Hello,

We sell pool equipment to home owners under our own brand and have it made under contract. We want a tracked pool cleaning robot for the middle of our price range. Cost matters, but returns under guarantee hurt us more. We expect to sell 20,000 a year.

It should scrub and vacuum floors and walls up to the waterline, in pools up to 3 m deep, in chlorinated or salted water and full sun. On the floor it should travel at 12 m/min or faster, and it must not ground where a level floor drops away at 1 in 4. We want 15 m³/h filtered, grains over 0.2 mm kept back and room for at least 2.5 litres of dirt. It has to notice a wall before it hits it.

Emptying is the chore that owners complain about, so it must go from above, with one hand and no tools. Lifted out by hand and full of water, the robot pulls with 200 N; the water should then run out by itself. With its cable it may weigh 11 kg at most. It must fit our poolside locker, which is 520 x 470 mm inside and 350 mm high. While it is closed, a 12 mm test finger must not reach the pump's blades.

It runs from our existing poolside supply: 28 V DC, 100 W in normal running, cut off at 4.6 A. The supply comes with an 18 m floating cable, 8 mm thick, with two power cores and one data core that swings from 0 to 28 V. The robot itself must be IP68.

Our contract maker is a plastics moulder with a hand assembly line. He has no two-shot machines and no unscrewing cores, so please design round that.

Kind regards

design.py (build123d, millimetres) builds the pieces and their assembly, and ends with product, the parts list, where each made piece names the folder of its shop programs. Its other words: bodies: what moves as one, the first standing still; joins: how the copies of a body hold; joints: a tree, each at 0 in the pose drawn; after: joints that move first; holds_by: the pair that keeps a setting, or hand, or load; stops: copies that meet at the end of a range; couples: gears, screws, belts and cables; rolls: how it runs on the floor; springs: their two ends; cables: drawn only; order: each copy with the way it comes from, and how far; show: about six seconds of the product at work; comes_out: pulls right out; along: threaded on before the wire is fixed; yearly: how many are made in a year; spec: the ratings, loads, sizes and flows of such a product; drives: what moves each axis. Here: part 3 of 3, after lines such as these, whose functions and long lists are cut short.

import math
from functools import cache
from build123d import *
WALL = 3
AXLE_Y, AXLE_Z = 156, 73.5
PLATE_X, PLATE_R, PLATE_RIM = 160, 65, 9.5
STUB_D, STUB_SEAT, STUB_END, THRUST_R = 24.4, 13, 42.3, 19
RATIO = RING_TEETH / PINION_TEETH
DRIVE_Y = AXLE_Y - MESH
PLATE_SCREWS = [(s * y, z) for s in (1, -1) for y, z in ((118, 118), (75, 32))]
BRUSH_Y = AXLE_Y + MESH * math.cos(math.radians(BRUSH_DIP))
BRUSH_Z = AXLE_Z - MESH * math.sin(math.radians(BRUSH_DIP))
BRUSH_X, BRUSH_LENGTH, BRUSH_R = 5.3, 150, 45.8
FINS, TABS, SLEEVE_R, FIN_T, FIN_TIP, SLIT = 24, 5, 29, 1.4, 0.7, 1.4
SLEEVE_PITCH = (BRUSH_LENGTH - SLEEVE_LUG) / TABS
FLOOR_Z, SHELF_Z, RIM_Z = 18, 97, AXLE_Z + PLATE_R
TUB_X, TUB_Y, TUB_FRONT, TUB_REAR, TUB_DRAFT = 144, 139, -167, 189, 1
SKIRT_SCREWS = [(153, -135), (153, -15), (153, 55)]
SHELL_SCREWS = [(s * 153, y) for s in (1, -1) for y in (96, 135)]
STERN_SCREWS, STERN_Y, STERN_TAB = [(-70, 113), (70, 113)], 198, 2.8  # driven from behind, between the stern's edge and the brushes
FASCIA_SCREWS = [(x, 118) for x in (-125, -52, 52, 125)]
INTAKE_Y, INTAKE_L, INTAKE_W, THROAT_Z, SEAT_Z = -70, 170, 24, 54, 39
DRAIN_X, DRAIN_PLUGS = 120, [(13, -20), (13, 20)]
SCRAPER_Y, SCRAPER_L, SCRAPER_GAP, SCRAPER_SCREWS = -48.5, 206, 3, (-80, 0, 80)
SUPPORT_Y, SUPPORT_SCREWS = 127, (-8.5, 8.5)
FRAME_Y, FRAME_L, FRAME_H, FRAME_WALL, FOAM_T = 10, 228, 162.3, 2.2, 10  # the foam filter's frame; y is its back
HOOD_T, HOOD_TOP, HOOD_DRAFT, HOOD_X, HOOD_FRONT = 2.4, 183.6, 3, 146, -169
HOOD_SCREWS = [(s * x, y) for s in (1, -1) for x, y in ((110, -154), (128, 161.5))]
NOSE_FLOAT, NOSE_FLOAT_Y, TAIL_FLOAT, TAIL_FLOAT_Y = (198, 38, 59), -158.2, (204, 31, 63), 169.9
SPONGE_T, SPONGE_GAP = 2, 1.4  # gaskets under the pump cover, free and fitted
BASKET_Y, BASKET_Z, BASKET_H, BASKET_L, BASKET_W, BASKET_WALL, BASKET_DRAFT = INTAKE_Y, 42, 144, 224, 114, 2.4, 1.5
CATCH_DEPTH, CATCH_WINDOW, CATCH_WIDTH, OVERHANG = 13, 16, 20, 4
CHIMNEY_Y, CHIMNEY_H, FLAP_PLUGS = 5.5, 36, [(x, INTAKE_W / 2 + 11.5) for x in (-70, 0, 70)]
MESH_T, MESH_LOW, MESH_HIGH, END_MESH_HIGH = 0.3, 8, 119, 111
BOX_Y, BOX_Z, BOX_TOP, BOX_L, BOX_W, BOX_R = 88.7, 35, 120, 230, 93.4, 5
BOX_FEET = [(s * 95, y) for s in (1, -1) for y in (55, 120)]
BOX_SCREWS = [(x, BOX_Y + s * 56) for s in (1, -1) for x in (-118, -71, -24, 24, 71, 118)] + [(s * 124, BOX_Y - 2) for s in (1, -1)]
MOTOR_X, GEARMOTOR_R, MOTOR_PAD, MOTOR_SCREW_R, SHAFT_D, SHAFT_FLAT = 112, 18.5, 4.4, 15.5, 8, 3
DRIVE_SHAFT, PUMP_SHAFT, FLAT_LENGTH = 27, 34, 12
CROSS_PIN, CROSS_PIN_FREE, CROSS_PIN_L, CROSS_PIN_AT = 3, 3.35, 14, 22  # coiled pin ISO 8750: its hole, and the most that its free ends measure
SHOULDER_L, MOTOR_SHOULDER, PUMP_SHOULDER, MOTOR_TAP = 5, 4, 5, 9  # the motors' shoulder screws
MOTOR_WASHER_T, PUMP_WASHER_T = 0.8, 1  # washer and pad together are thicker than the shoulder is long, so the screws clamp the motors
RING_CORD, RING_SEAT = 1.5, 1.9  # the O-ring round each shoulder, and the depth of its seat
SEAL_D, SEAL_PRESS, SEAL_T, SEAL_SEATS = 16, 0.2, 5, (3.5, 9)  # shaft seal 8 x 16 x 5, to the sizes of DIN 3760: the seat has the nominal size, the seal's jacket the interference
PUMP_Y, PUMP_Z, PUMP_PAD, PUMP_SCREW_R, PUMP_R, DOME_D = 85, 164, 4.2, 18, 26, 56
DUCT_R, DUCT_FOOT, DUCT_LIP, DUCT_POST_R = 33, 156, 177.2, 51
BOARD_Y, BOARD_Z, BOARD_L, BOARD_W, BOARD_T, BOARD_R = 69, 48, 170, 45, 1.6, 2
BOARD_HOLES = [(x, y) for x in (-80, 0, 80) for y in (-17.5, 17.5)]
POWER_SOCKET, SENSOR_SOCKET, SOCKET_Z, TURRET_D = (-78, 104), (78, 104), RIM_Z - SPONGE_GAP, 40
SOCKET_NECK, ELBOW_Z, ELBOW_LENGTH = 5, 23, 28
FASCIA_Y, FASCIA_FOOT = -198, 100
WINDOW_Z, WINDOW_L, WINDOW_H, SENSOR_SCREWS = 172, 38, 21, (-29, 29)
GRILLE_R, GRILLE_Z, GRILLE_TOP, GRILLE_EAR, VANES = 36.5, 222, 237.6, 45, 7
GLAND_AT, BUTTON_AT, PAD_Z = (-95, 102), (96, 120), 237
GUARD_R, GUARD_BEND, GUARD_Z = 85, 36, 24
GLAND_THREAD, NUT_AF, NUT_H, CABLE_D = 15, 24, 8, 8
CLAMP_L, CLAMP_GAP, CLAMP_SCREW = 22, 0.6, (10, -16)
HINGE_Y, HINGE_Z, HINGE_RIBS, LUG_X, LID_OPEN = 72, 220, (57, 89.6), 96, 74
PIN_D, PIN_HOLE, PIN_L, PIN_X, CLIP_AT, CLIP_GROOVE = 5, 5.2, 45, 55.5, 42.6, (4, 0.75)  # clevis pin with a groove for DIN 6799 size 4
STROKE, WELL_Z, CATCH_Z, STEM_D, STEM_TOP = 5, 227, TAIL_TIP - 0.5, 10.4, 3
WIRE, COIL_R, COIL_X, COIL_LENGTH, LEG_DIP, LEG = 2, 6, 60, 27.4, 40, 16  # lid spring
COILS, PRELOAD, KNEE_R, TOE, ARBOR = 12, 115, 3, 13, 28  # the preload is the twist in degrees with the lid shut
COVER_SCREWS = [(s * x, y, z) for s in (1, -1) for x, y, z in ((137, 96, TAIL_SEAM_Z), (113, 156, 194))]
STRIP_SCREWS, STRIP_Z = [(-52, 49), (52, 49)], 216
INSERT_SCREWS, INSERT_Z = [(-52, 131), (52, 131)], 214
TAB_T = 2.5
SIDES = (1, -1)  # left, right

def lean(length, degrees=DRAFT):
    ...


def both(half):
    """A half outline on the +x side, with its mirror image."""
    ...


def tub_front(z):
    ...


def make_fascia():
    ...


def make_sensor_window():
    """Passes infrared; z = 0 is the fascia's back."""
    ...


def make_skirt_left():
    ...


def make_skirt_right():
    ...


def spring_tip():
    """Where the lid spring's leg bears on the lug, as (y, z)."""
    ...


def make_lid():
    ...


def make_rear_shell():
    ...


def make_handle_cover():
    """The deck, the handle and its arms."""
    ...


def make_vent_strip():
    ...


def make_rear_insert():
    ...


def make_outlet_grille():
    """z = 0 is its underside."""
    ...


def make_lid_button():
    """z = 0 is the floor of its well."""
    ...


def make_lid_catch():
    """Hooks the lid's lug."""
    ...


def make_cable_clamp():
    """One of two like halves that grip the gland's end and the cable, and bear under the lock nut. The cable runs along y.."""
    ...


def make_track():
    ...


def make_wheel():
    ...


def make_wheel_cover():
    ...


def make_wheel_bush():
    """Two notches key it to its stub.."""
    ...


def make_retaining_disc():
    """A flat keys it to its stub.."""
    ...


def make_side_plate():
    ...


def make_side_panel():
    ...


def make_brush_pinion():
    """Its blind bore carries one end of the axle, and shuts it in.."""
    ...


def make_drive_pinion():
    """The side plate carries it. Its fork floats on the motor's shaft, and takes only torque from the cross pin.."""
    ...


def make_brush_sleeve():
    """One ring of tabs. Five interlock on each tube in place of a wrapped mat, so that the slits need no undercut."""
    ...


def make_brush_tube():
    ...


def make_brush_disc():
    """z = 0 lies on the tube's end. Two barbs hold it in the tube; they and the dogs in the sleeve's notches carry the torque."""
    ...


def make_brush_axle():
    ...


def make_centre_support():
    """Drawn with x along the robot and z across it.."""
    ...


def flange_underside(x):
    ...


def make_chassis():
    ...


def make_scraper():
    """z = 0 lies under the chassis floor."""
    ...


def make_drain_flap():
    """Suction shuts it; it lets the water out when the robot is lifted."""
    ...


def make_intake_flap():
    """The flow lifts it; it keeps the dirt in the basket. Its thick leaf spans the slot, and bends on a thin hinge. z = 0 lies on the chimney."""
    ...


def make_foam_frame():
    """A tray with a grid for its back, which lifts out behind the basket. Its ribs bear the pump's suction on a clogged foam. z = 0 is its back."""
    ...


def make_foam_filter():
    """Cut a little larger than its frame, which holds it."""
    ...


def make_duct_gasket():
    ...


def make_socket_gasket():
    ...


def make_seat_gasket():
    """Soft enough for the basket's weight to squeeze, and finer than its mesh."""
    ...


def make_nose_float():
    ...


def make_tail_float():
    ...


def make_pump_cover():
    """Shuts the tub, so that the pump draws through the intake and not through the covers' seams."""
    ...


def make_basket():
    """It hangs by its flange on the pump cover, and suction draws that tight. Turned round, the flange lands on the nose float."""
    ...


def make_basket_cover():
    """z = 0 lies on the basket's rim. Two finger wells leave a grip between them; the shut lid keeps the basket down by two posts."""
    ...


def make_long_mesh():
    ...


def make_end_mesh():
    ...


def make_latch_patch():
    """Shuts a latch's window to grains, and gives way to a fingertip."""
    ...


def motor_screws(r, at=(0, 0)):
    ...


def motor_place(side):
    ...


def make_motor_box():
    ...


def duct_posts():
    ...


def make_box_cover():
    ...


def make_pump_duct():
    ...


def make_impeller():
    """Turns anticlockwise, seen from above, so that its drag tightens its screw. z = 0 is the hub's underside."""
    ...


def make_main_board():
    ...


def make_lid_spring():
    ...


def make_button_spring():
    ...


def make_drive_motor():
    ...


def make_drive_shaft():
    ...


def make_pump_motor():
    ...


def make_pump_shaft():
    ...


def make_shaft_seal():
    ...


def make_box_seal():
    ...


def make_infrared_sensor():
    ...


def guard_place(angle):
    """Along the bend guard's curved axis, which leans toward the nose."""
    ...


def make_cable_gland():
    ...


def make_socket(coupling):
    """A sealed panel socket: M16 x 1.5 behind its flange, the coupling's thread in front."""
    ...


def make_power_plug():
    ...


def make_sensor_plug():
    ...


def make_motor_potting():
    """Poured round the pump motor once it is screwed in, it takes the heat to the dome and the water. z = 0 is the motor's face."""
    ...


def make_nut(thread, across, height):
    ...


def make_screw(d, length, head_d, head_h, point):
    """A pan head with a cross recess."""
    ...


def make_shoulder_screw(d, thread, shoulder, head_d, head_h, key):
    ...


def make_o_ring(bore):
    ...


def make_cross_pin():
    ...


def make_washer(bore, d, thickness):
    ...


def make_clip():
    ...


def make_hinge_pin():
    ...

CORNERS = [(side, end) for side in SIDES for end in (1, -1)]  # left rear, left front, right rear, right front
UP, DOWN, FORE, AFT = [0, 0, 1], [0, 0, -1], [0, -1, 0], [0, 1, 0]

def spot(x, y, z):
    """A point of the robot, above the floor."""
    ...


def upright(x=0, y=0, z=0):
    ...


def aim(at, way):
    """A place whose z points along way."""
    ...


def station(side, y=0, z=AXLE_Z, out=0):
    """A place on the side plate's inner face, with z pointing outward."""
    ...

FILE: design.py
def pinion_place(side, wheel_y, y, z):
    """A pinion, turned so that its teeth lie in the ring gear's gaps."""
    bearing = math.degrees(math.atan2(z - AXLE_Z, side * (y - wheel_y)))
    return station(side, y, z) * Rot(0, 0, bearing * (1 - RATIO))


def brush_place(side, end, x=PLATE_X):
    return Pos(side * (x - PLATE_X), 0, 0) * pinion_place(side, end * AXLE_Y, end * BRUSH_Y, BRUSH_Z)


def drive_place(side, x=PLATE_X):
    return Pos(side * (x - PLATE_X), 0, 0) * pinion_place(side, AXLE_Y, DRIVE_Y, AXLE_Z)


def mesh_place(turn, half, high):
    """On the inside of a basket wall."""
    return upright(0, BASKET_Y, BASKET_Z) * Rot(0, 0, turn) * Pos(0, half - BASKET_WALL, 0) * Rot(90 - BASKET_DRAFT, 0, 0) * Pos(0, (MESH_LOW + high) / 2, 0)


def patch_place(turn):
    """Flush with the outside of a basket's end wall, over the latch's window."""
    return upright(0, BASKET_Y, BASKET_Z) * Rot(0, 0, turn) * Pos(0, BASKET_L / 2, 0) * Rot(90 - BASKET_DRAFT, 0, 0) * Pos(0, BASKET_H - CATCH_DEPTH - CATCH_WINDOW / 2, 0)


def fascia_screw_place(x, z):
    return aim((x, tub_front(z) + WALL, z), (0, math.cos(math.radians(TUB_DRAFT)), lean(1, TUB_DRAFT)))


if __name__ == "__main__":
    screw, small_screw = make_screw(4.2, 13, 8, 3.4, 3.3), make_screw(2.9, 9.5, 5.5, 2.4, 2.3)  # ISO 7049
    m4_screw = make_screw(4, 10, 8, 3.1, 0.45)  # ISO 7045
    motor_screw, pump_screw = make_shoulder_screw(3, 7, MOTOR_SHOULDER, 7, 3, 2), make_shoulder_screw(4, 8, PUMP_SHOULDER, 9, 4, 2.5)
    motor_washer, pump_washer = make_washer(4.3, 9, MOTOR_WASHER_T), make_washer(5.3, 10, PUMP_WASHER_T)  # ISO 7089
    motor_ring, pump_ring, cross_pin = make_o_ring(MOTOR_SHOULDER), make_o_ring(PUMP_SHOULDER), make_cross_pin()
    track, wheel, wheel_cover, bush, retainer = make_track(), make_wheel(), make_wheel_cover(), make_wheel_bush(), make_retaining_disc()
    side_plate, side_panel, brush_pinion, drive_pinion = make_side_plate(), make_side_panel(), make_brush_pinion(), make_drive_pinion()
    sleeve, tube, disc, axle, support, clip = make_brush_sleeve(), make_brush_tube(), make_brush_disc(), make_brush_axle(), make_centre_support(), make_clip()
    drive_motor, drive_shaft, seal, nut = make_drive_motor(), make_drive_shaft(), make_shaft_seal(), make_nut(16, NUT_AF, NUT_H)
    drain_flap, pin, clamp, socket_gasket = make_drain_flap(), make_hinge_pin(), make_cable_clamp(), make_socket_gasket()
    long_mesh, end_mesh, latch_patch = make_long_mesh(), make_end_mesh(), make_latch_patch()
    home, pump = upright(), upright(0, PUMP_Y, PUMP_Z)
    wheels = [station(side, end * AXLE_Y) for side, end in CORNERS]
    motors = [home * motor_place(side) for side in SIDES]
    drive_seats = [place * Pos(*at, MOTOR_PAD) for place in motors for at in motor_screws(MOTOR_SCREW_R)]
    pump_seats = [pump * Pos(*at, PUMP_PAD) for at in motor_screws(PUMP_SCREW_R)]
    basket_rim = BASKET_Z + BASKET_H
    clamps = [upright(*GLAND_AT, PAD_Z - WALL - NUT_H) * Rot(0, 0, turn) * Plane.XZ.location for turn in (0, 180)]
    frame = aim((0, FRAME_Y, FLOOR_Z + WALL + FRAME_H / 2), FORE)
    assembly = Compound(children=[
        home * make_chassis(),  # Chassis-1
        home * make_fascia(),  # Fascia-1
        home * make_skirt_left(),  # Skirt left-1
        home * make_skirt_right(),  # Skirt right-1
        home * make_rear_shell(),  # Rear shell-1
        home * make_handle_cover(),  # Handle cover-1
        home * make_vent_strip(),  # Vent strip-1
        home * make_rear_insert(),  # Rear insert-1
        home * make_lid(),  # Lid-1
        upright(0, PUMP_Y, GRILLE_Z) * make_outlet_grille(),  # Outlet grille-1
        upright(*BUTTON_AT, WELL_Z) * make_lid_button(),  # Lid button-1
        upright(*BUTTON_AT, WELL_Z) * make_button_spring(),  # Button spring-1
        upright(*BUTTON_AT, CATCH_Z) * make_lid_catch(),  # Lid catch-1
        aim((*BUTTON_AT, WELL_Z + STEM_TOP - 3.5), DOWN) * small_screw,  # Catch screw-1
        station(1, HINGE_Y, HINGE_Z, COIL_X - PLATE_X) * make_lid_spring(),  # Lid spring-1
        station(1, HINGE_Y, HINGE_Z, sum(HINGE_RIBS) / 2 - ARBOR / 2 - PLATE_X) * make_washer(PIN_D + 0.2, 8, ARBOR),  # Spring arbor-1
        *[station(side, HINGE_Y, HINGE_Z, PIN_X - PLATE_X) * pin for side in SIDES],  # Hinge pin
        *[station(side, HINGE_Y, HINGE_Z, PIN_X + CLIP_AT - PLATE_X) * Rot(0, 0, 90) * clip for side in SIDES],  # Hinge clip
        aim((0, FASCIA_Y + WALL, WINDOW_Z), FORE) * make_sensor_window(),  # Sensor window-1
        aim((0, FASCIA_Y + WALL + 2, WINDOW_Z), FORE) * make_infrared_sensor(),  # Infrared sensor-1
        *[aim((x, FASCIA_Y + WALL + 10.5, WINDOW_Z), AFT) * small_screw for x in SENSOR_SCREWS],  # Sensor screw
        upright(*GLAND_AT, PAD_Z) * make_cable_gland(),  # Cable gland-1
        aim((*GLAND_AT, PAD_Z - WALL), DOWN) * nut,  # Gland nut-1
        *[place * clamp for place in clamps],  # Cable clamp
        *[place * Pos(*CLAMP_SCREW, CLAMP_GAP / 2 + WALL) * small_screw for place in clamps],  # Clamp screw
        *[aim((x, y, z - WALL), DOWN) * screw for x, y, z in COVER_SCREWS],  # Handle screw
        *[aim((side * GRILLE_EAR, PUMP_Y, GRILLE_Z), DOWN) * small_screw for side in SIDES],  # Grille screw
        *[aim((*at, STRIP_Z), DOWN) * small_screw for at in STRIP_SCREWS],  # Strip screw
        *[aim((*at, INSERT_Z - TAB_T), DOWN) * small_screw for at in INSERT_SCREWS],  # Insert screw
        *[aim((x, y, flange_underside(x)), DOWN) * screw for x, y in SHELL_SCREWS + both(SKIRT_SCREWS)],  # Shell screw
        *[aim((x, STERN_Y + STERN_TAB, z), AFT) * screw for x, z in STERN_SCREWS],  # Stern screw
        *[fascia_screw_place(*at) * screw for at in FASCIA_SCREWS],  # Fascia screw
        *[station(side) * side_plate for side in SIDES],  # Side plate
        *[station(side, y, z, WALL) * screw for side in SIDES for y, z in PLATE_SCREWS],  # Plate screw
        *[station(side) * side_panel for side in SIDES],  # Side panel
        *[station(side) * track for side in SIDES],  # Track
        *[place * wheel for place in wheels],  # Wheel
        *[place * wheel_cover for place in wheels],  # Wheel cover
        *[place * bush for place in wheels],  # Wheel bush
        *[place * retainer for place in wheels],  # Retaining disc
        *[place * Pos(0, 0, STUB_END + 1.4) * screw for place in wheels],  # Wheel screw
        *[brush_place(*corner, BRUSH_X + k * SLEEVE_PITCH) * sleeve for corner in CORNERS for k in range(TABS)],  # Brush sleeve
        *[brush_place(*corner, BRUSH_X) * tube for corner in CORNERS],  # Brush tube
        *[brush_place(*corner, BRUSH_X + BRUSH_LENGTH) * disc for corner in CORNERS],  # Brush disc
        *[brush_place(*corner, BRUSH_X) * Rot(180, 0, 0) * disc for corner in CORNERS],  # Brush disc
        *[brush_place(*corner) * brush_pinion for corner in CORNERS],  # Brush pinion
        *[aim((0, end * BRUSH_Y, BRUSH_Z), (1, 0, 0)) * axle for end in (1, -1)],  # Brush axle
        *[home * Rot(0, 0, turn) * Plane.YZ.location * support for turn in (0, 180)],  # Centre support
        *[aim((x, end * SUPPORT_Y, FLOOR_Z - WALL + lean(abs(x) - 4)), DOWN) * screw for end in (1, -1) for x in SUPPORT_SCREWS],  # Support screw
        upright(0, SCRAPER_Y, FLOOR_Z) * make_scraper(),  # Scraper-1
        *[aim((x, SCRAPER_Y, FLOOR_Z - WALL), DOWN) * screw for x in SCRAPER_SCREWS],  # Scraper screw
        *[upright(side * DRAIN_X, INTAKE_Y, FLOOR_Z) * Rot(0, 0, 90 - 90 * side) * drain_flap for side in SIDES],  # Drain flap
        upright(0, INTAKE_Y + CHIMNEY_Y, SEAT_Z) * make_seat_gasket(),  # Seat gasket-1
        home * make_pump_cover(),  # Pump cover-1
        *[upright(*at, RIM_Z + HOOD_T) * screw for at in HOOD_SCREWS],  # Cover screw
        upright(0, NOSE_FLOAT_Y, RIM_Z + HOOD_T) * make_nose_float(),  # Nose float-1
        upright(0, TAIL_FLOAT_Y, SHELF_Z + WALL) * make_tail_float(),  # Tail float-1
        upright(0, PUMP_Y, HOOD_TOP - HOOD_T - SPONGE_GAP) * make_duct_gasket(),  # Duct gasket-1
        *[upright(*at, SOCKET_Z) * socket_gasket for at in (POWER_SOCKET, SENSOR_SOCKET)],  # Socket gasket
        frame * make_foam_frame(),  # Foam frame-1
        frame * Pos(0, 0, WALL) * make_foam_filter(),  # Foam filter-1
        upright(0, BASKET_Y, BASKET_Z) * make_basket(),  # Basket-1
        upright(0, BASKET_Y, basket_rim) * make_basket_cover(),  # Basket cover-1
        upright(0, INTAKE_Y, BASKET_Z + CHIMNEY_H) * make_intake_flap(),  # Intake flap-1
        *[mesh_place(turn, BASKET_W / 2, MESH_HIGH) * long_mesh for turn in (0, 180)],  # Long mesh
        *[mesh_place(turn, BASKET_L / 2, END_MESH_HIGH) * end_mesh for turn in (90, 270)],  # End mesh
        *[patch_place(turn) * latch_patch for turn in (270, 90)],  # Latch patch
        home * make_motor_box(),  # Motor box-1
        home * make_box_cover(),  # Box cover-1
        upright(0, BOX_Y, BOX_TOP - 1.15) * make_box_seal(),  # Box seal-1
        *[upright(*at, BOX_TOP + WALL) * screw for at in BOX_SCREWS],  # Box screw
        *[aim((*at, FLOOR_Z), DOWN) * screw for at in BOX_FEET],  # Foot screw
        *[place * drive_motor for place in motors],  # Drive gearmotor
        *[drive_place(side, MOTOR_X) * drive_shaft for side in SIDES],  # Drive gearmotor shaft
        *[drive_place(side) * drive_pinion for side in SIDES],  # Drive pinion
        *[drive_place(side, MOTOR_X + CROSS_PIN_AT) * Plane.XZ.offset(-CROSS_PIN_L / 2).location * cross_pin for side in SIDES],  # Cross pin
        *[place * Pos(0, 0, -RING_SEAT / 2) * motor_ring for place in drive_seats],  # Motor screw seal
        *[place * motor_washer for place in drive_seats],  # Motor washer
        *[place * Pos(0, 0, MOTOR_WASHER_T) * motor_screw for place in drive_seats],  # Motor screw
        *[place * Pos(0, 0, z) * seal for place in (*motors, pump) for z in SEAL_SEATS],  # Shaft seal
        pump * make_pump_motor(),  # Pump motor-1
        pump * make_pump_shaft(),  # Pump motor shaft-1
        pump * make_motor_potting(),  # Motor potting-1
        *[place * Pos(0, 0, -RING_SEAT / 2) * pump_ring for place in pump_seats],  # Pump screw seal
        *[place * pump_washer for place in pump_seats],  # Pump washer
        *[place * Pos(0, 0, PUMP_WASHER_T) * pump_screw for place in pump_seats],  # Pump screw
        pump * Pos(0, 0, PUMP_SHAFT - FLAT_LENGTH + 0.5) * make_impeller(),  # Impeller-1
        pump * Pos(0, 0, PUMP_SHAFT + WALL) * m4_screw,  # Impeller screw-1
        upright(0, PUMP_Y, 0) * make_pump_duct(),  # Pump duct-1
        *[upright(x, PUMP_Y + y, DUCT_FOOT + WALL) * screw for x, y in duct_posts()],  # Duct screw
        upright(0, BOARD_Y, BOARD_Z) * make_main_board(),  # Main board-1
        *[upright(x, BOARD_Y + y, BOARD_Z + BOARD_T) * small_screw for x, y in BOARD_HOLES],  # Board screw
        upright(*POWER_SOCKET, SOCKET_Z) * make_socket(16),  # Power socket-1
        upright(*SENSOR_SOCKET, SOCKET_Z) * make_socket(12),  # Sensor socket-1
        *[aim((*at, SOCKET_Z - WALL), DOWN) * nut for at in (POWER_SOCKET, SENSOR_SOCKET)],  # Socket nut
        upright(*POWER_SOCKET, SOCKET_Z + SOCKET_NECK) * make_power_plug(),  # Power plug-1
        upright(*SENSOR_SOCKET, SOCKET_Z + SOCKET_NECK) * make_sensor_plug(),  # Sensor plug-1
    ])


# ---------------------------------------------------------------- the product

def copies(name, count, first=1):
    return [f"{name}-{k}" for k in range(first, first + count)]


def put(what, way=None, travel=40, **more):
    return {"put": [what] if isinstance(what, str) else what, **({"from": way, "travel": travel} if way else {}), **more}


def made(name, material, finish, **more):
    return {name: {"folder": name.lower().replace(" ", "_"), "material": material, "finish": finish, **more}}


def stainless(size, *names):
    return {name: {"bought": size, "material": "stainless steel 316", "finish": "stainless steel"} for name in names}


def tapped(d, pitch, places, start, end):
    return [{"male": False, "d": d, "pitch": pitch, "from": [*at, start], "to": [*at, end]} for at in places]


def male(d, pitch, start, end):
    return {"male": True, "d": d, "pitch": pitch, "from": [0, 0, start], "to": [0, 0, end]}


def out(side):
    return [side, 0, 0]


def sleeves(k):
    return copies("Brush sleeve", TABS, TABS * (k - 1) + 1)


def brush_parts(k):
    return [*sleeves(k), f"Brush tube-{k}", f"Brush disc-{k}", f"Brush disc-{k + 4}"]


def hinge(name, y, z, side):
    return {"name": name, "type": "hinge", "on": "frame", "moves": name, "at": spot(side * PLATE_X, y, z), "axis": [1, 0, 0]}

BLUE, BLACK, GREY, WHITE, RUBBER = "#17357f plastic", "#141517 plastic", "#4b4d50 plastic", "#f1f1ef plastic", "#33373b rubber"
GEARMOTOR = "geared DC motor 37 mm, 24 V 15 W, 40:1, 125 rpm, 0.75 N m, with Hall encoder and suppression capacitors"
PUMP_MOTOR = "brushless motor 52 mm, 28 V 70 W, 2800 rpm, 0.18 N m, with built-in driver and Hall encoder"
# All three motors are ordered with a ground stainless 8 mm shaft: the gearmotors' with a cross hole, the pump's with a flat and an M4 hole
HANDS = {1: "left", -1: "right"}
WHEELS = [f"{HANDS[side]} {'rear' if end > 0 else 'front'} wheel" for side, end in CORNERS]
BRUSHES = [name.replace("wheel", "brush") for name in WHEELS]
BASKET = ["Basket-1", "Basket cover-1", "Intake flap-1", *copies("Long mesh", 2), *copies("End mesh", 2), *copies("Latch patch", 2)]
PLUGS = {"power": (-72, 0), "left motor": (42, 17), "right motor": (-42, 17), "pump": (-38, -15), "sensor": (72, 0)}  # on the board


def plug_end(name, pin=0, across=0):
    return ["frame", spot(PLUGS[name][0] + pin, BOARD_Y + PLUGS[name][1] + across, BOARD_Z + BOARD_T + 6), DOWN]


def socket_lead(socket, name, across=0):
    """From a socket to the board, folded in a loop that lets the box's cover stand on edge while the lead is plugged in."""
    side = math.copysign(1, socket[0])
    loop = [(abs(socket[0]), socket[1], SOCKET_Z - 12, DOWN), (92, 99, 111, (1, -0.4, 0)), (103, 90, 100, (0, -0.5, -1)), (92, 81, 89, (-1, -0.4, 0)),
            (47, 74, 93, (-1, 0, 0)), (36, 74, 82, DOWN), (47, 73, 71, (1, -0.1, 0))]
    return [*(["frame", spot(side * x, y + across, z), [side * way[0], *way[1:]]] for x, y, z, way in loop), plug_end(name, across=across)]


def pump_lead(pin):
    """From the pump motor to the board, with a like loop between the gearmotors."""
    loop = [(PUMP_Y - 14, PUMP_Z - 68, DOWN), (PUMP_Y, 83, AFT), (112, 88, AFT), (123, 77, DOWN), (112, 66, FORE), (PUMP_Y, 68, FORE)]
    return [*(["frame", spot(pin - 6, y, z), way] for y, z, way in loop), plug_end("pump", pin)]


def elbow_end(socket):
    return ["frame", spot(socket[0], socket[1] - ELBOW_LENGTH, SOCKET_Z + SOCKET_NECK + ELBOW_Z), AFT]


def guard_point(angle):
    place = upright(*GLAND_AT, PAD_Z) * guard_place(angle)
    return ["frame", list(place.position), list(-Plane(place).z_dir)]

product = {
    "name": "Tracked pool cleaning robot",
    "yearly": 20000,
    "pieces": {
        **made("Chassis", "ABS", BLACK), **made("Fascia", "ASA", BLACK), **made("Skirt left", "ASA", BLUE), **made("Skirt right", "ASA", BLUE),
        **made("Rear shell", "ASA", BLUE), **made("Handle cover", "ASA", BLUE), **made("Vent strip", "ASA", "#26282c plastic"), **made("Rear insert", "ASA", BLACK),
        **made("Lid", "PC", "#101d66 translucent plastic"),  # deeply tinted
        **made("Outlet grille", "ASA", WHITE), **made("Sensor window", "PC", WHITE),
        **made("Lid button", "ASA", WHITE), **made("Lid catch", "acetal (POM)", BLACK),
        **made("Button spring", "stainless steel 316", "stainless steel"), **made("Cable clamp", "PA6-GF30", BLACK),
        **made("Lid spring", "stainless steel 316", "stainless steel"),  # both springs are of hard-drawn spring wire
        **made("Side plate", "ABS", "#34363a plastic"), **made("Side panel", "ASA", GREY), **made("Track", "TPU", RUBBER),
        **made("Wheel", "acetal (POM)", GREY), **made("Wheel cover", "ASA", GREY), **made("Wheel bush", "HDPE", WHITE), **made("Retaining disc", "HDPE", WHITE),
        **made("Brush sleeve", "TPE", "#131416 rubber"),
        **made("Brush tube", "PVC", GREY), **made("Brush disc", "acetal (POM)", WHITE), **made("Brush pinion", "acetal (POM)", WHITE),
        **made("Brush axle", "stainless steel 316", "stainless steel"), **made("Centre support", "acetal (POM)", WHITE), **made("Drive pinion", "acetal (POM)", WHITE),
        **made("Scraper", "TPE", RUBBER), **made("Drain flap", "rubber EPDM", RUBBER), **made("Intake flap", "silicone", "#d9dcdf rubber"),
        **made("Foam frame", "PP", WHITE),
        **made("Foam filter", "foam", "#2a2c30 foam"), **made("Seat gasket", "foam", "#2a2c30 foam"),  # open cells
        **made("Duct gasket", "foam", "#1c1d20 foam"), **made("Socket gasket", "foam", "#1c1d20 foam"),  # EPDM sponge
        **made("Nose float", "foam", "#1c1d20 foam"), **made("Tail float", "foam", "#1c1d20 foam"),  # closed cells
        **made("Basket", "PP", WHITE), **made("Basket cover", "PP", WHITE),
        **made("Long mesh", "fabric", "#aeb4ba fabric"), **made("End mesh", "fabric", "#aeb4ba fabric"),  # polyester, 180 microns
        **made("Latch patch", "TPE", "#d9dcdf rubber"),  # cut from sheet, of a grade that welds to PP
        **made("Motor box", "PC-ABS", BLACK), **made("Box cover", "PC-ABS", BLACK), **made("Pump duct", "ABS", BLACK), **made("Pump cover", "ABS", BLACK), **made("Impeller", "PA6-GF30", GREY),
        **made("Main board", "FR4", "green"),
        **stainless("TAPPING 4.2x13", "Handle screw", "Shell screw", "Fascia screw", "Plate screw", "Wheel screw", "Support screw", "Scraper screw", "Stern screw", "Box screw", "Foot screw", "Duct screw", "Cover screw"),
        **stainless("TAPPING 2.9x9.5", "Catch screw", "Sensor screw", "Grille screw", "Strip screw", "Insert screw", "Board screw", "Clamp screw"),
        **stainless("ISO7045 M4x10", "Impeller screw"),  # it and the shoulder screws have a nylon locking patch
        **{name: {"bought": f"socket shoulder screw {shoulder} x {SHOULDER_L}, M{d}, A4", "material": "stainless steel 316", "finish": "stainless steel", "grams": grams, "threads": [male(d, pitch, -SHOULDER_L, -SHOULDER_L - thread)]}
           for name, shoulder, d, pitch, thread, grams in (("Motor screw", MOTOR_SHOULDER, 3, 0.5, 7, 1.7), ("Pump screw", PUMP_SHOULDER, 4, 0.7, 8, 3.4))},
        **{name: {"bought": f"ORING {bore}x{RING_CORD}", "material": "rubber EPDM", "finish": "black rubber"} for name, bore in (("Motor screw seal", MOTOR_SHOULDER), ("Pump screw seal", PUMP_SHOULDER))},
        **stainless("ISO7089 M4", "Motor washer"), **stainless("ISO7089 M5", "Pump washer"), **stainless("DIN6799 4", "Hinge clip"),
        "Cross pin": {"bought": "coiled spring pin ISO 8750 3 x 14, A4", "material": "stainless steel 316", "finish": "stainless steel", "grams": 0.5},
        "Hinge pin": {"bought": "grooved clevis pin 5 x 45, A4", "material": "stainless steel 316", "finish": "stainless steel", "grams": 7.6},
        "Spring arbor": {"bought": f"nylon spacer 8 x 5.2 x {ARBOR}", "material": "PA6", "finish": WHITE, "grams": 1},
        **{name: {"bought": "nylon lock nut M16 x 1.5", "material": "PA6", "finish": BLACK, "grams": 3, "threads": tapped(16, 1.5, [(0, 0)], 0, 8)} for name in ("Gland nut", "Socket nut")},
        "Cable gland": {"bought": "cable gland M16 x 1.5, long thread, with spiral bend guard, IP68", "material": "PA6", "finish": "#3a3e44 plastic", "grams": 16, "threads": [male(16, 1.5, 0, -GLAND_THREAD)]},
        "Power socket": {"bought": "panel socket 3-pole 10 A with its O-ring and leads, IP68", "material": "PA6", "finish": BLACK, "grams": 12, "threads": [male(16, 1.5, 0, -12), male(16, 0.75, SOCKET_NECK, SOCKET_NECK + 9)]},
        "Power plug": {"bought": "angled cable plug 3-pole 10 A with screw terminals and cable clamp, IP68", "material": "PA6", "finish": BLACK, "grams": 18, "threads": tapped(16, 0.75, [(0, 0)], 0, 9)},
        "Sensor socket": {"bought": "panel socket 3-pole, A-coded, with its O-ring and leads, IP68", "material": "PA6", "finish": BLACK, "grams": 10, "threads": [male(16, 1.5, 0, -12), male(12, 1, SOCKET_NECK, SOCKET_NECK + 9)]},
        "Sensor plug": {"bought": "angled cable plug 3-pole, A-coded, IP68", "material": "PA6", "finish": BLACK, "grams": 10, "threads": tapped(12, 1, [(0, 0)], 0, 9)},
        "Motor potting": {"bought": "thermal potting compound, two-part silicone, 1.5 W/m K, 11 ml", "material": "silicone", "finish": "grey rubber", "grams": 25},
        "Shaft seal": {"bought": "pressure shaft seal 8 x 16 x 5 FKM, 3 bar at 3000 rpm, packed with grease", "material": "rubber FKM", "finish": "black rubber", "grams": 2},
        "Box seal": {"bought": "O-ring 200 x 3 EPDM", "material": "rubber EPDM", "finish": "black rubber", "grams": 5},
        "Infrared sensor": {"bought": "infrared distance sensor module, potted IP68, 3.3 V 30 mA", "material": "PC", "finish": BLACK, "grams": 28},
        "Drive gearmotor": {"bought": GEARMOTOR, "finish": "zinc steel", "grams": 340, "threads": tapped(3, 0.5, motor_screws(MOTOR_SCREW_R), 0, -MOTOR_TAP)},
        "Drive gearmotor shaft": {"bought": GEARMOTOR, "material": "stainless steel 316", "finish": "stainless steel", "grams": 15},
        "Pump motor": {"bought": PUMP_MOTOR, "finish": "aluminium", "grams": 680, "threads": tapped(4, 0.7, motor_screws(PUMP_SCREW_R), 0, -MOTOR_TAP)},
        "Pump motor shaft": {"bought": PUMP_MOTOR, "material": "stainless steel 316", "finish": "stainless steel", "grams": 17, "threads": tapped(4, 0.7, [(0, 0)], PUMP_SHAFT, PUMP_SHAFT - 9)},
    },
    "bodies": {
        "frame": ["Chassis-1"],
        **{name: [f"Wheel-{k}", f"Wheel cover-{k}"] for k, name in enumerate(WHEELS, 1)},
        **{name: [*brush_parts(k), f"Brush pinion-{k}"] for k, name in enumerate(BRUSHES, 1)},
        **{f"{HANDS[side]} pinion": [f"Drive gearmotor shaft-{k}", f"Drive pinion-{k}", f"Cross pin-{k}"] for k, side in enumerate(SIDES, 1)},
        "impeller": ["Pump motor shaft-1", "Impeller-1", "Impeller screw-1"],
        "lid": ["Lid-1"],
        "button": ["Lid button-1", "Lid catch-1", "Catch screw-1"],
        "basket": BASKET,
        "foam filter": ["Foam frame-1", "Foam filter-1"],
    },
    "joins": [
        *([f"Wheel cover-{k}", f"Wheel-{k}", "snap"] for k in range(1, 5)),
        *([f"Side panel-{k}", f"Side plate-{k}", "snap"] for k in (1, 2)),
        *([name, f"Brush tube-{k}", "press"] for k in range(1, 5) for name in sleeves(k)),
        *([f"Brush disc-{k + inner}", f"Brush tube-{k}", "snap"] for k in range(1, 5) for inner in (0, 4)),
        *([f"Brush axle-{k}", f"Centre support-{k}", "press"] for k in (1, 2)),  # this only steadies the axle; the pinions shut it in
        *([f"Shaft seal-{k}", "Motor box-1" if k < 5 else "Box cover-1", "press"] for k in range(1, 7)),
        *([f"Cross pin-{k}", f"Drive gearmotor shaft-{k}", "press"] for k in (1, 2)),
        *([name, "Cable gland-1", "clamp"] for name in copies("Cable clamp", 2)),
        *([name, "Chassis-1", "snap"] for name in copies("Drain flap", 2)),
        ["Nose float-1", "Pump cover-1", "press"], ["Tail float-1", "Chassis-1", "press"],  # lid and rear shell stand too close above for them to leave their pegs
        ["Motor potting-1", "Box cover-1", "glue"],  # it cures in place
        ["Foam filter-1", "Foam frame-1", "press"],
        ["Seat gasket-1", "Chassis-1", "glue"], ["Duct gasket-1", "Pump duct-1", "glue"], *([name, "Box cover-1", "glue"] for name in copies("Socket gasket", 2)),  # self-adhesive
        ["Intake flap-1", "Basket-1", "snap"], ["Basket cover-1", "Basket-1", "snap"],
        *([name, "Basket-1", "weld"] for name in copies("Long mesh", 2) + copies("End mesh", 2)),  # ultrasonic: the frame melts through the mesh
        *([name, "Basket-1", "weld"] for name in copies("Latch patch", 2)),  # by a hot die, all round the window
    ],
    "joints": [
        *(hinge(name, end * AXLE_Y, AXLE_Z, side) for name, (side, end) in zip(WHEELS, CORNERS)),
        *(hinge(name, end * BRUSH_Y, BRUSH_Z, side) for name, (side, end) in zip(BRUSHES, CORNERS)),
        *(hinge(f"{HANDS[side]} pinion", DRIVE_Y, AXLE_Z, side) for side in SIDES),
        {"name": "impeller", "type": "hinge", "on": "frame", "moves": "impeller", "at": spot(0, PUMP_Y, PUMP_Z), "axis": UP},
        {"name": "button", "type": "slide", "on": "frame", "moves": "button", "at": spot(*BUTTON_AT, WELL_Z), "axis": DOWN, "range": [0, STROKE]},
        {"name": "lid", "type": "hinge", "on": "frame", "moves": "lid", "at": spot(0, HINGE_Y, HINGE_Z), "axis": [-1, 0, 0], "range": [0, LID_OPEN], "after": {"button": STROKE}},
        {"name": "basket", "type": "slide", "on": "frame", "moves": "basket", "at": spot(0, BASKET_Y, BASKET_Z), "axis": UP, "range": [0, 170], "comes_out": True, "holds_by": "hand", "after": {"button": STROKE, "lid": LID_OPEN}},
        {"name": "foam filter", "type": "slide", "on": "frame", "moves": "foam filter", "at": spot(0, FRAME_Y, FLOOR_Z + WALL), "axis": UP, "range": [0, 165], "comes_out": True, "holds_by": "hand",
         "after": {"button": STROKE, "lid": LID_OPEN, "basket": 170}},
    ],
    "stops": [
        {"joint": "button", "at": 0, "between": ["Lid catch-1", "Handle cover-1"]}, {"joint": "button", "at": STROKE, "between": ["Lid button-1", "Handle cover-1"]},
        {"joint": "lid", "at": 0, "between": ["Lid-1", "Skirt left-1"]}, {"joint": "lid", "at": LID_OPEN, "between": ["Lid-1", "Handle cover-1"]},
        {"joint": "basket", "at": 0, "between": ["Basket-1", "Pump cover-1"]}, {"joint": "foam filter", "at": 0, "between": ["Foam frame-1", "Chassis-1"]},
    ],
    "couples": [
        *({"follows": f"{HANDS[side]} pinion", "drive": WHEELS[2 * k], "ratio": RATIO, "between": [f"Drive pinion-{k + 1}", f"Wheel-{2 * k + 1}"]} for k, side in enumerate(SIDES)),
        *({"follows": WHEELS[2 * k + 1], "drive": WHEELS[2 * k], "between": [f"Wheel-{2 * k + 2}", f"Wheel-{2 * k + 1}"], "belt": f"Track-{k + 1}"} for k in (0, 1)),
        *({"follows": BRUSHES[k], "drive": WHEELS[k], "ratio": RATIO, "between": [f"Brush pinion-{k + 1}", f"Wheel-{k + 1}"]} for k in range(4)),
    ],
    "drives": [
        *({"joint": WHEELS[2 * k], "by": [f"Drive gearmotor-{k + 1}", f"Drive gearmotor shaft-{k + 1}"], "rated": 2.4, "peak": 6, "speed": 210} for k in (0, 1)),
        {"joint": "impeller", "by": ["Pump motor-1", "Pump motor shaft-1"], "rated": 0.18, "peak": 0.4, "speed": 16800},
    ],
    "springs": [
        {"copy": "Button spring-1", "from": ["frame", spot(*BUTTON_AT, WELL_Z)], "to": ["button", spot(*BUTTON_AT, PAD_Z + 1)]},
        {"copy": "Lid spring-1", "from": ["frame", spot(COIL_X + WIRE / 2, HINGE_Y + LEG + 6, HINGE_Z + COIL_R)], "to": ["lid", spot(COIL_X + COIL_LENGTH + 12, *spring_tip())]},
    ],

    # Supply: 28 V DC, 4.6 A at most, from the poolside box, whose button and current limit stop all three motors. Its three-core
    # floating cable (28 V, 0 V, data) passes the deck's gland, is anchored by the clamp under it, and plugs into the box after a slack loop;
    # leads run on to J1, then fuse F1, the reverse-polarity switch Q1, the shunt R11 and the surge diode D1. The data core swings 0 to 28 V, through the LIN transceiver U6.
    # 28 V rail: H-bridges U3 and U4 (pulsed to 24 V, limited to 2.1 A) feed the gearmotors through J2 and J3; J4 feeds the pump motor's own driver (2.6 A).
    # U7 reads the shunt, and the controller keeps the sum under 4.4 A: with both bridges at their limit (3.6 A from the rail) the pump runs at half speed (0.4 A).
    # The same reading stops the pump when it runs in air, and the tracks when they stall.
    # 3.3 V rail, 0.2 A from the converter U1: controller U2, gyroscope U5, the Hall encoders (J2, J3) and the infrared sensor (J5).
    # The pump's speed signal and its tacho also run through J4. There is no brake, fan or stop button on the robot.
    "cables": [
        {"d": CABLE_D, "finish": "#d8d8d6 rubber", "through": [["frame", spot(-96, 96, 372), [0, -0.75, -0.65]], ["frame", spot(-99, 68, 338), [0.1, 0.1, -1]], guard_point(GUARD_BEND), guard_point(GUARD_BEND / 2), guard_point(0),
                                                         ["frame", spot(*GLAND_AT, PAD_Z - WALL - NUT_H - CLAMP_L), DOWN], ["frame", spot(-108, 96, 177), [-0.7, -0.4, -0.6]], ["frame", spot(-128, 66, 165), FORE],
                                                         ["frame", spot(-103, 40, 165), out(1)], ["frame", spot(POWER_SOCKET[0], 66, 165), AFT], elbow_end(POWER_SOCKET)]},
        *({"d": 2.2, "finish": f"{colour} rubber", "through": socket_lead(POWER_SOCKET, "power", pin)}
          for colour, pin in (("red", -4), ("black", 0), ("grey", 4))),
        *({"d": d, "finish": f"{colour} rubber", "through": [["frame", spot(side * (MOTOR_X - 80), DRIVE_Y, AXLE_Z + rise), out(-side)], ["frame", spot(side * 19, DRIVE_Y - 17, AXLE_Z + rise), FORE], plug_end(f"{HANDS[side]} motor", pin)]}
          for side in SIDES for colour, d, rise, pin in (("red", 1.6, 10, 6.25), ("black", 1.6, 5, 3.75), ("grey", 3, -2, -2.5))),  # two motor leads, and the encoder's four cores
        *({"d": d, "finish": f"{colour} rubber", "through": pump_lead(pin)}
          for colour, d, pin in (("red", 2.2, -6), ("black", 2.2, -2), ("grey", 2.8, 4))),  # supply, return, and speed signal with tacho
        {"d": 3, "finish": "black rubber", "through": [["frame", spot(22, FASCIA_Y + 15, WINDOW_Z - 9), out(1)], ["frame", spot(98, -182, 156), out(1)], ["frame", spot(138, -135, 147), AFT], ["frame", spot(139, 28, 152), AFT],
                                                       ["frame", spot(108, 44, 150), out(-1)], ["frame", spot(SENSOR_SOCKET[0], 66, 163), AFT], elbow_end(SENSOR_SOCKET)]},
        {"d": 3, "finish": "grey rubber", "through": socket_lead(SENSOR_SOCKET, "sensor")},
    ],
    "order": [
        {"group": "pump", "steps": [
            put("Box cover-1"), put("Shaft seal-5", UP), put("Shaft seal-6", UP), put(["Pump motor-1", "Pump motor shaft-1"], DOWN, 110),
            put(copies("Pump screw seal", 3), UP), put(copies("Pump washer", 3), UP), put(copies("Pump screw", 3), UP), put("Motor potting-1", in_place="poured"),
            put(["Power socket-1", "Sensor socket-1"], UP), put(copies("Socket nut", 2), DOWN), put(copies("Socket gasket", 2), UP)]},
        {"group": "motor unit", "steps": [
            put("Motor box-1"),
            *(step for k, side in enumerate(SIDES) for step in (
                put(f"Shaft seal-{2 * k + 1}", out(side)), put(f"Shaft seal-{2 * k + 2}", out(side)),
                put([f"Drive gearmotor-{k + 1}", f"Drive gearmotor shaft-{k + 1}"], path=[[-side * 30, 0, 0], [0, 0, 90]]),
                *(put(copies(name, 3, 3 * k + 1), out(side)) for name in ("Motor screw seal", "Motor washer", "Motor screw")),
                put(f"Cross pin-{k + 1}", list(Plane(drive_place(side)).y_dir), 16))),
            put("Main board-1", UP, 90), put(copies("Board screw", len(BOARD_HOLES)), UP, 90), put("Box seal-1", UP), put("@pump", UP, 60), put(copies("Box screw", len(BOX_SCREWS)), UP),
            put("Impeller-1", UP), put("Impeller screw-1", UP), put("Pump duct-1", UP, 80), put(copies("Duct screw", 4), UP, 80), put("Duct gasket-1", UP, 60)]},
        {"group": "foam filter", "steps": [put("Foam frame-1"), put("Foam filter-1", FORE)]},
        {"group": "nose", "steps": [put("Fascia-1"), put("Sensor window-1", AFT), put("Infrared sensor-1", AFT), put(copies("Sensor screw", 2), AFT)]},
        {"group": "basket", "steps": [
            put("Basket-1"), *(put(name, UP, 150) for name in copies("Long mesh", 2) + copies("End mesh", 2)), put("Latch patch-1", out(1)), put("Latch patch-2", out(-1)), put("Intake flap-1", UP, 130), put("Basket cover-1", UP)]},
        {"group": "spring", "steps": [put("Lid spring-1"), put("Spring arbor-1", out(-1), 30)]},
        {"group": "top", "steps": [
            put("Handle cover-1"), put("Gland nut-1", DOWN, 70), put("Cable gland-1", UP),  # the cable is threaded through the gland now
            put("Cable clamp-1", path=[[0, -2, 0], [0, 0, -70]]), put("Cable clamp-2", path=[[0, 2, 0], [0, 0, -70]]), put("Clamp screw-1", FORE), put("Clamp screw-2", AFT),
            put("@spring", DOWN), put("Lid-1", UP, 68), put("Hinge pin-1", out(-1), 48), put("Hinge pin-2", out(1), 48), put(copies("Hinge clip", 2), DOWN, 60),
            put("Button spring-1", UP), put("Lid button-1", UP, 60), put("Lid catch-1", DOWN, 60), put("Catch screw-1", DOWN, 70),
            put("Outlet grille-1", DOWN), put(copies("Grille screw", 2), DOWN), put("Vent strip-1", DOWN), put(copies("Strip screw", 2), DOWN),
            put("Rear insert-1", DOWN, 70), put(copies("Insert screw", 2), DOWN),
            put("Rear shell-1", DOWN, 90), put(copies("Handle screw", 4), DOWN, 90)]},
        *({"group": name, "steps": [put(f"Brush tube-{k}"), *(put(ring, out(side), 160) for ring in sleeves(k)), put(f"Brush disc-{k}", out(side)), put(f"Brush disc-{k + 4}", out(-side))]}
          for k, (name, (side, _)) in enumerate(zip(BRUSHES, CORNERS), 1)),
        put("Chassis-1"), put(copies("Drain flap", 2), DOWN), put("Scraper-1", DOWN), put(copies("Scraper screw", 3), DOWN),
        put(copies("Centre support", 2), DOWN, 60), put(copies("Support screw", 4), DOWN),
        put("Seat gasket-1", UP, 130), put("@nose", FORE, 60), put(copies("Fascia screw", 4), AFT),
        put("@motor unit", UP, 130), put("Tail float-1", UP, 60),
        put("Pump cover-1", UP, 90), put(copies("Cover screw", 4), UP, 70), put("Nose float-1", UP, 70), put("@foam filter", UP, 170), put("@basket", UP, 180),
        put(["Power plug-1", "Sensor plug-1"], UP),  # the cable's slack loop lets the top stand aside meanwhile
        put("Skirt left-1", UP, 60), put(copies("Shell screw", 3, 5), DOWN, 30), put("Skirt right-1", UP, 60), put(copies("Shell screw", 3, 8), DOWN, 30),
        put("@top", UP, 150), put(copies("Shell screw", 4), DOWN, 30), put(copies("Stern screw", 2), AFT),  # these six free the top with the running gear in place
        *(step for k, side in enumerate(SIDES) for step in (
            put(f"Side plate-{k + 1}", out(side)), put(copies("Plate screw", 4, 4 * k + 1), out(side)),
            put(f"Drive pinion-{k + 1}", out(side), 70))),
        put(copies("Foot screw", 4), DOWN),  # the pinions' forks have now centred the motor unit
        *(put(f"@{name}", [0, end, -0.6], 110) for name, (_, end) in zip(BRUSHES, CORNERS)),
        put(copies("Brush axle", 2), out(1), 400), put(copies("Brush pinion", 2), out(1), 50), put(copies("Brush pinion", 2, 3), out(-1), 50),
        *(step for k, side in enumerate(SIDES) for step in (
            put(copies("Wheel bush", 2, 2 * k + 1), out(side)), put(copies("Wheel", 2, 2 * k + 1), out(side)), put(f"Track-{k + 1}", in_place="wound"),  # the endless track is stretched on
            put(copies("Retaining disc", 2, 2 * k + 1), out(side)), put(copies("Wheel screw", 2, 2 * k + 1), out(side)),
            put(copies("Wheel cover", 2, 2 * k + 1), out(side)), put(f"Side panel-{k + 1}", out(side), 60))),
    ],
    "rolls": {"along": FORE, "wheels": [[name, f"Wheel-{k}"] for k, name in enumerate(WHEELS, 1)]},  # the wheels roll on the tracks, and these on the floor
    "show": [
        {"move": {"roll": 300, "impeller": 1800}, "seconds": 2.5, "steady": True},
        {"move": {"button": STROKE}, "seconds": 0.3}, {"move": {"lid": LID_OPEN}, "seconds": 0.9}, {"move": {"basket": 150}, "seconds": 0.8},
        {"move": {"basket": 0}, "seconds": 0.6}, {"move": {"lid": 0}, "seconds": 0.7}, {"move": {"button": 0}, "seconds": 0.2},
    ],
    # Water: intake, throat, flap, basket mesh, foam, pump cover, duct, grille; 15 m3/h leave at 1.7 m/s and press the robot on with 7 N.
    # Under water it weighs about 1 N, so the jet holds it on a wall; the floats put its centre of buoyancy above its centre of mass.
    "spec": {"size": [420, 460, None], "grams": 9700, "volts": 28, "watts": 100, "ip": 68,
             "depth_m": 3,  # a deep private pool
             "loads": [{"on": "Handle cover-1", "newtons": 200, "way": UP, "at": spot(0, 190, 240)}],  # lifted out of the pool, full of water
             "flows": [{"of": "water", "in": spot(0, INTAKE_Y, FLOOR_Z + 3), "out": spot(0, PUMP_Y + 28, GRILLE_TOP - 3)}]},
}
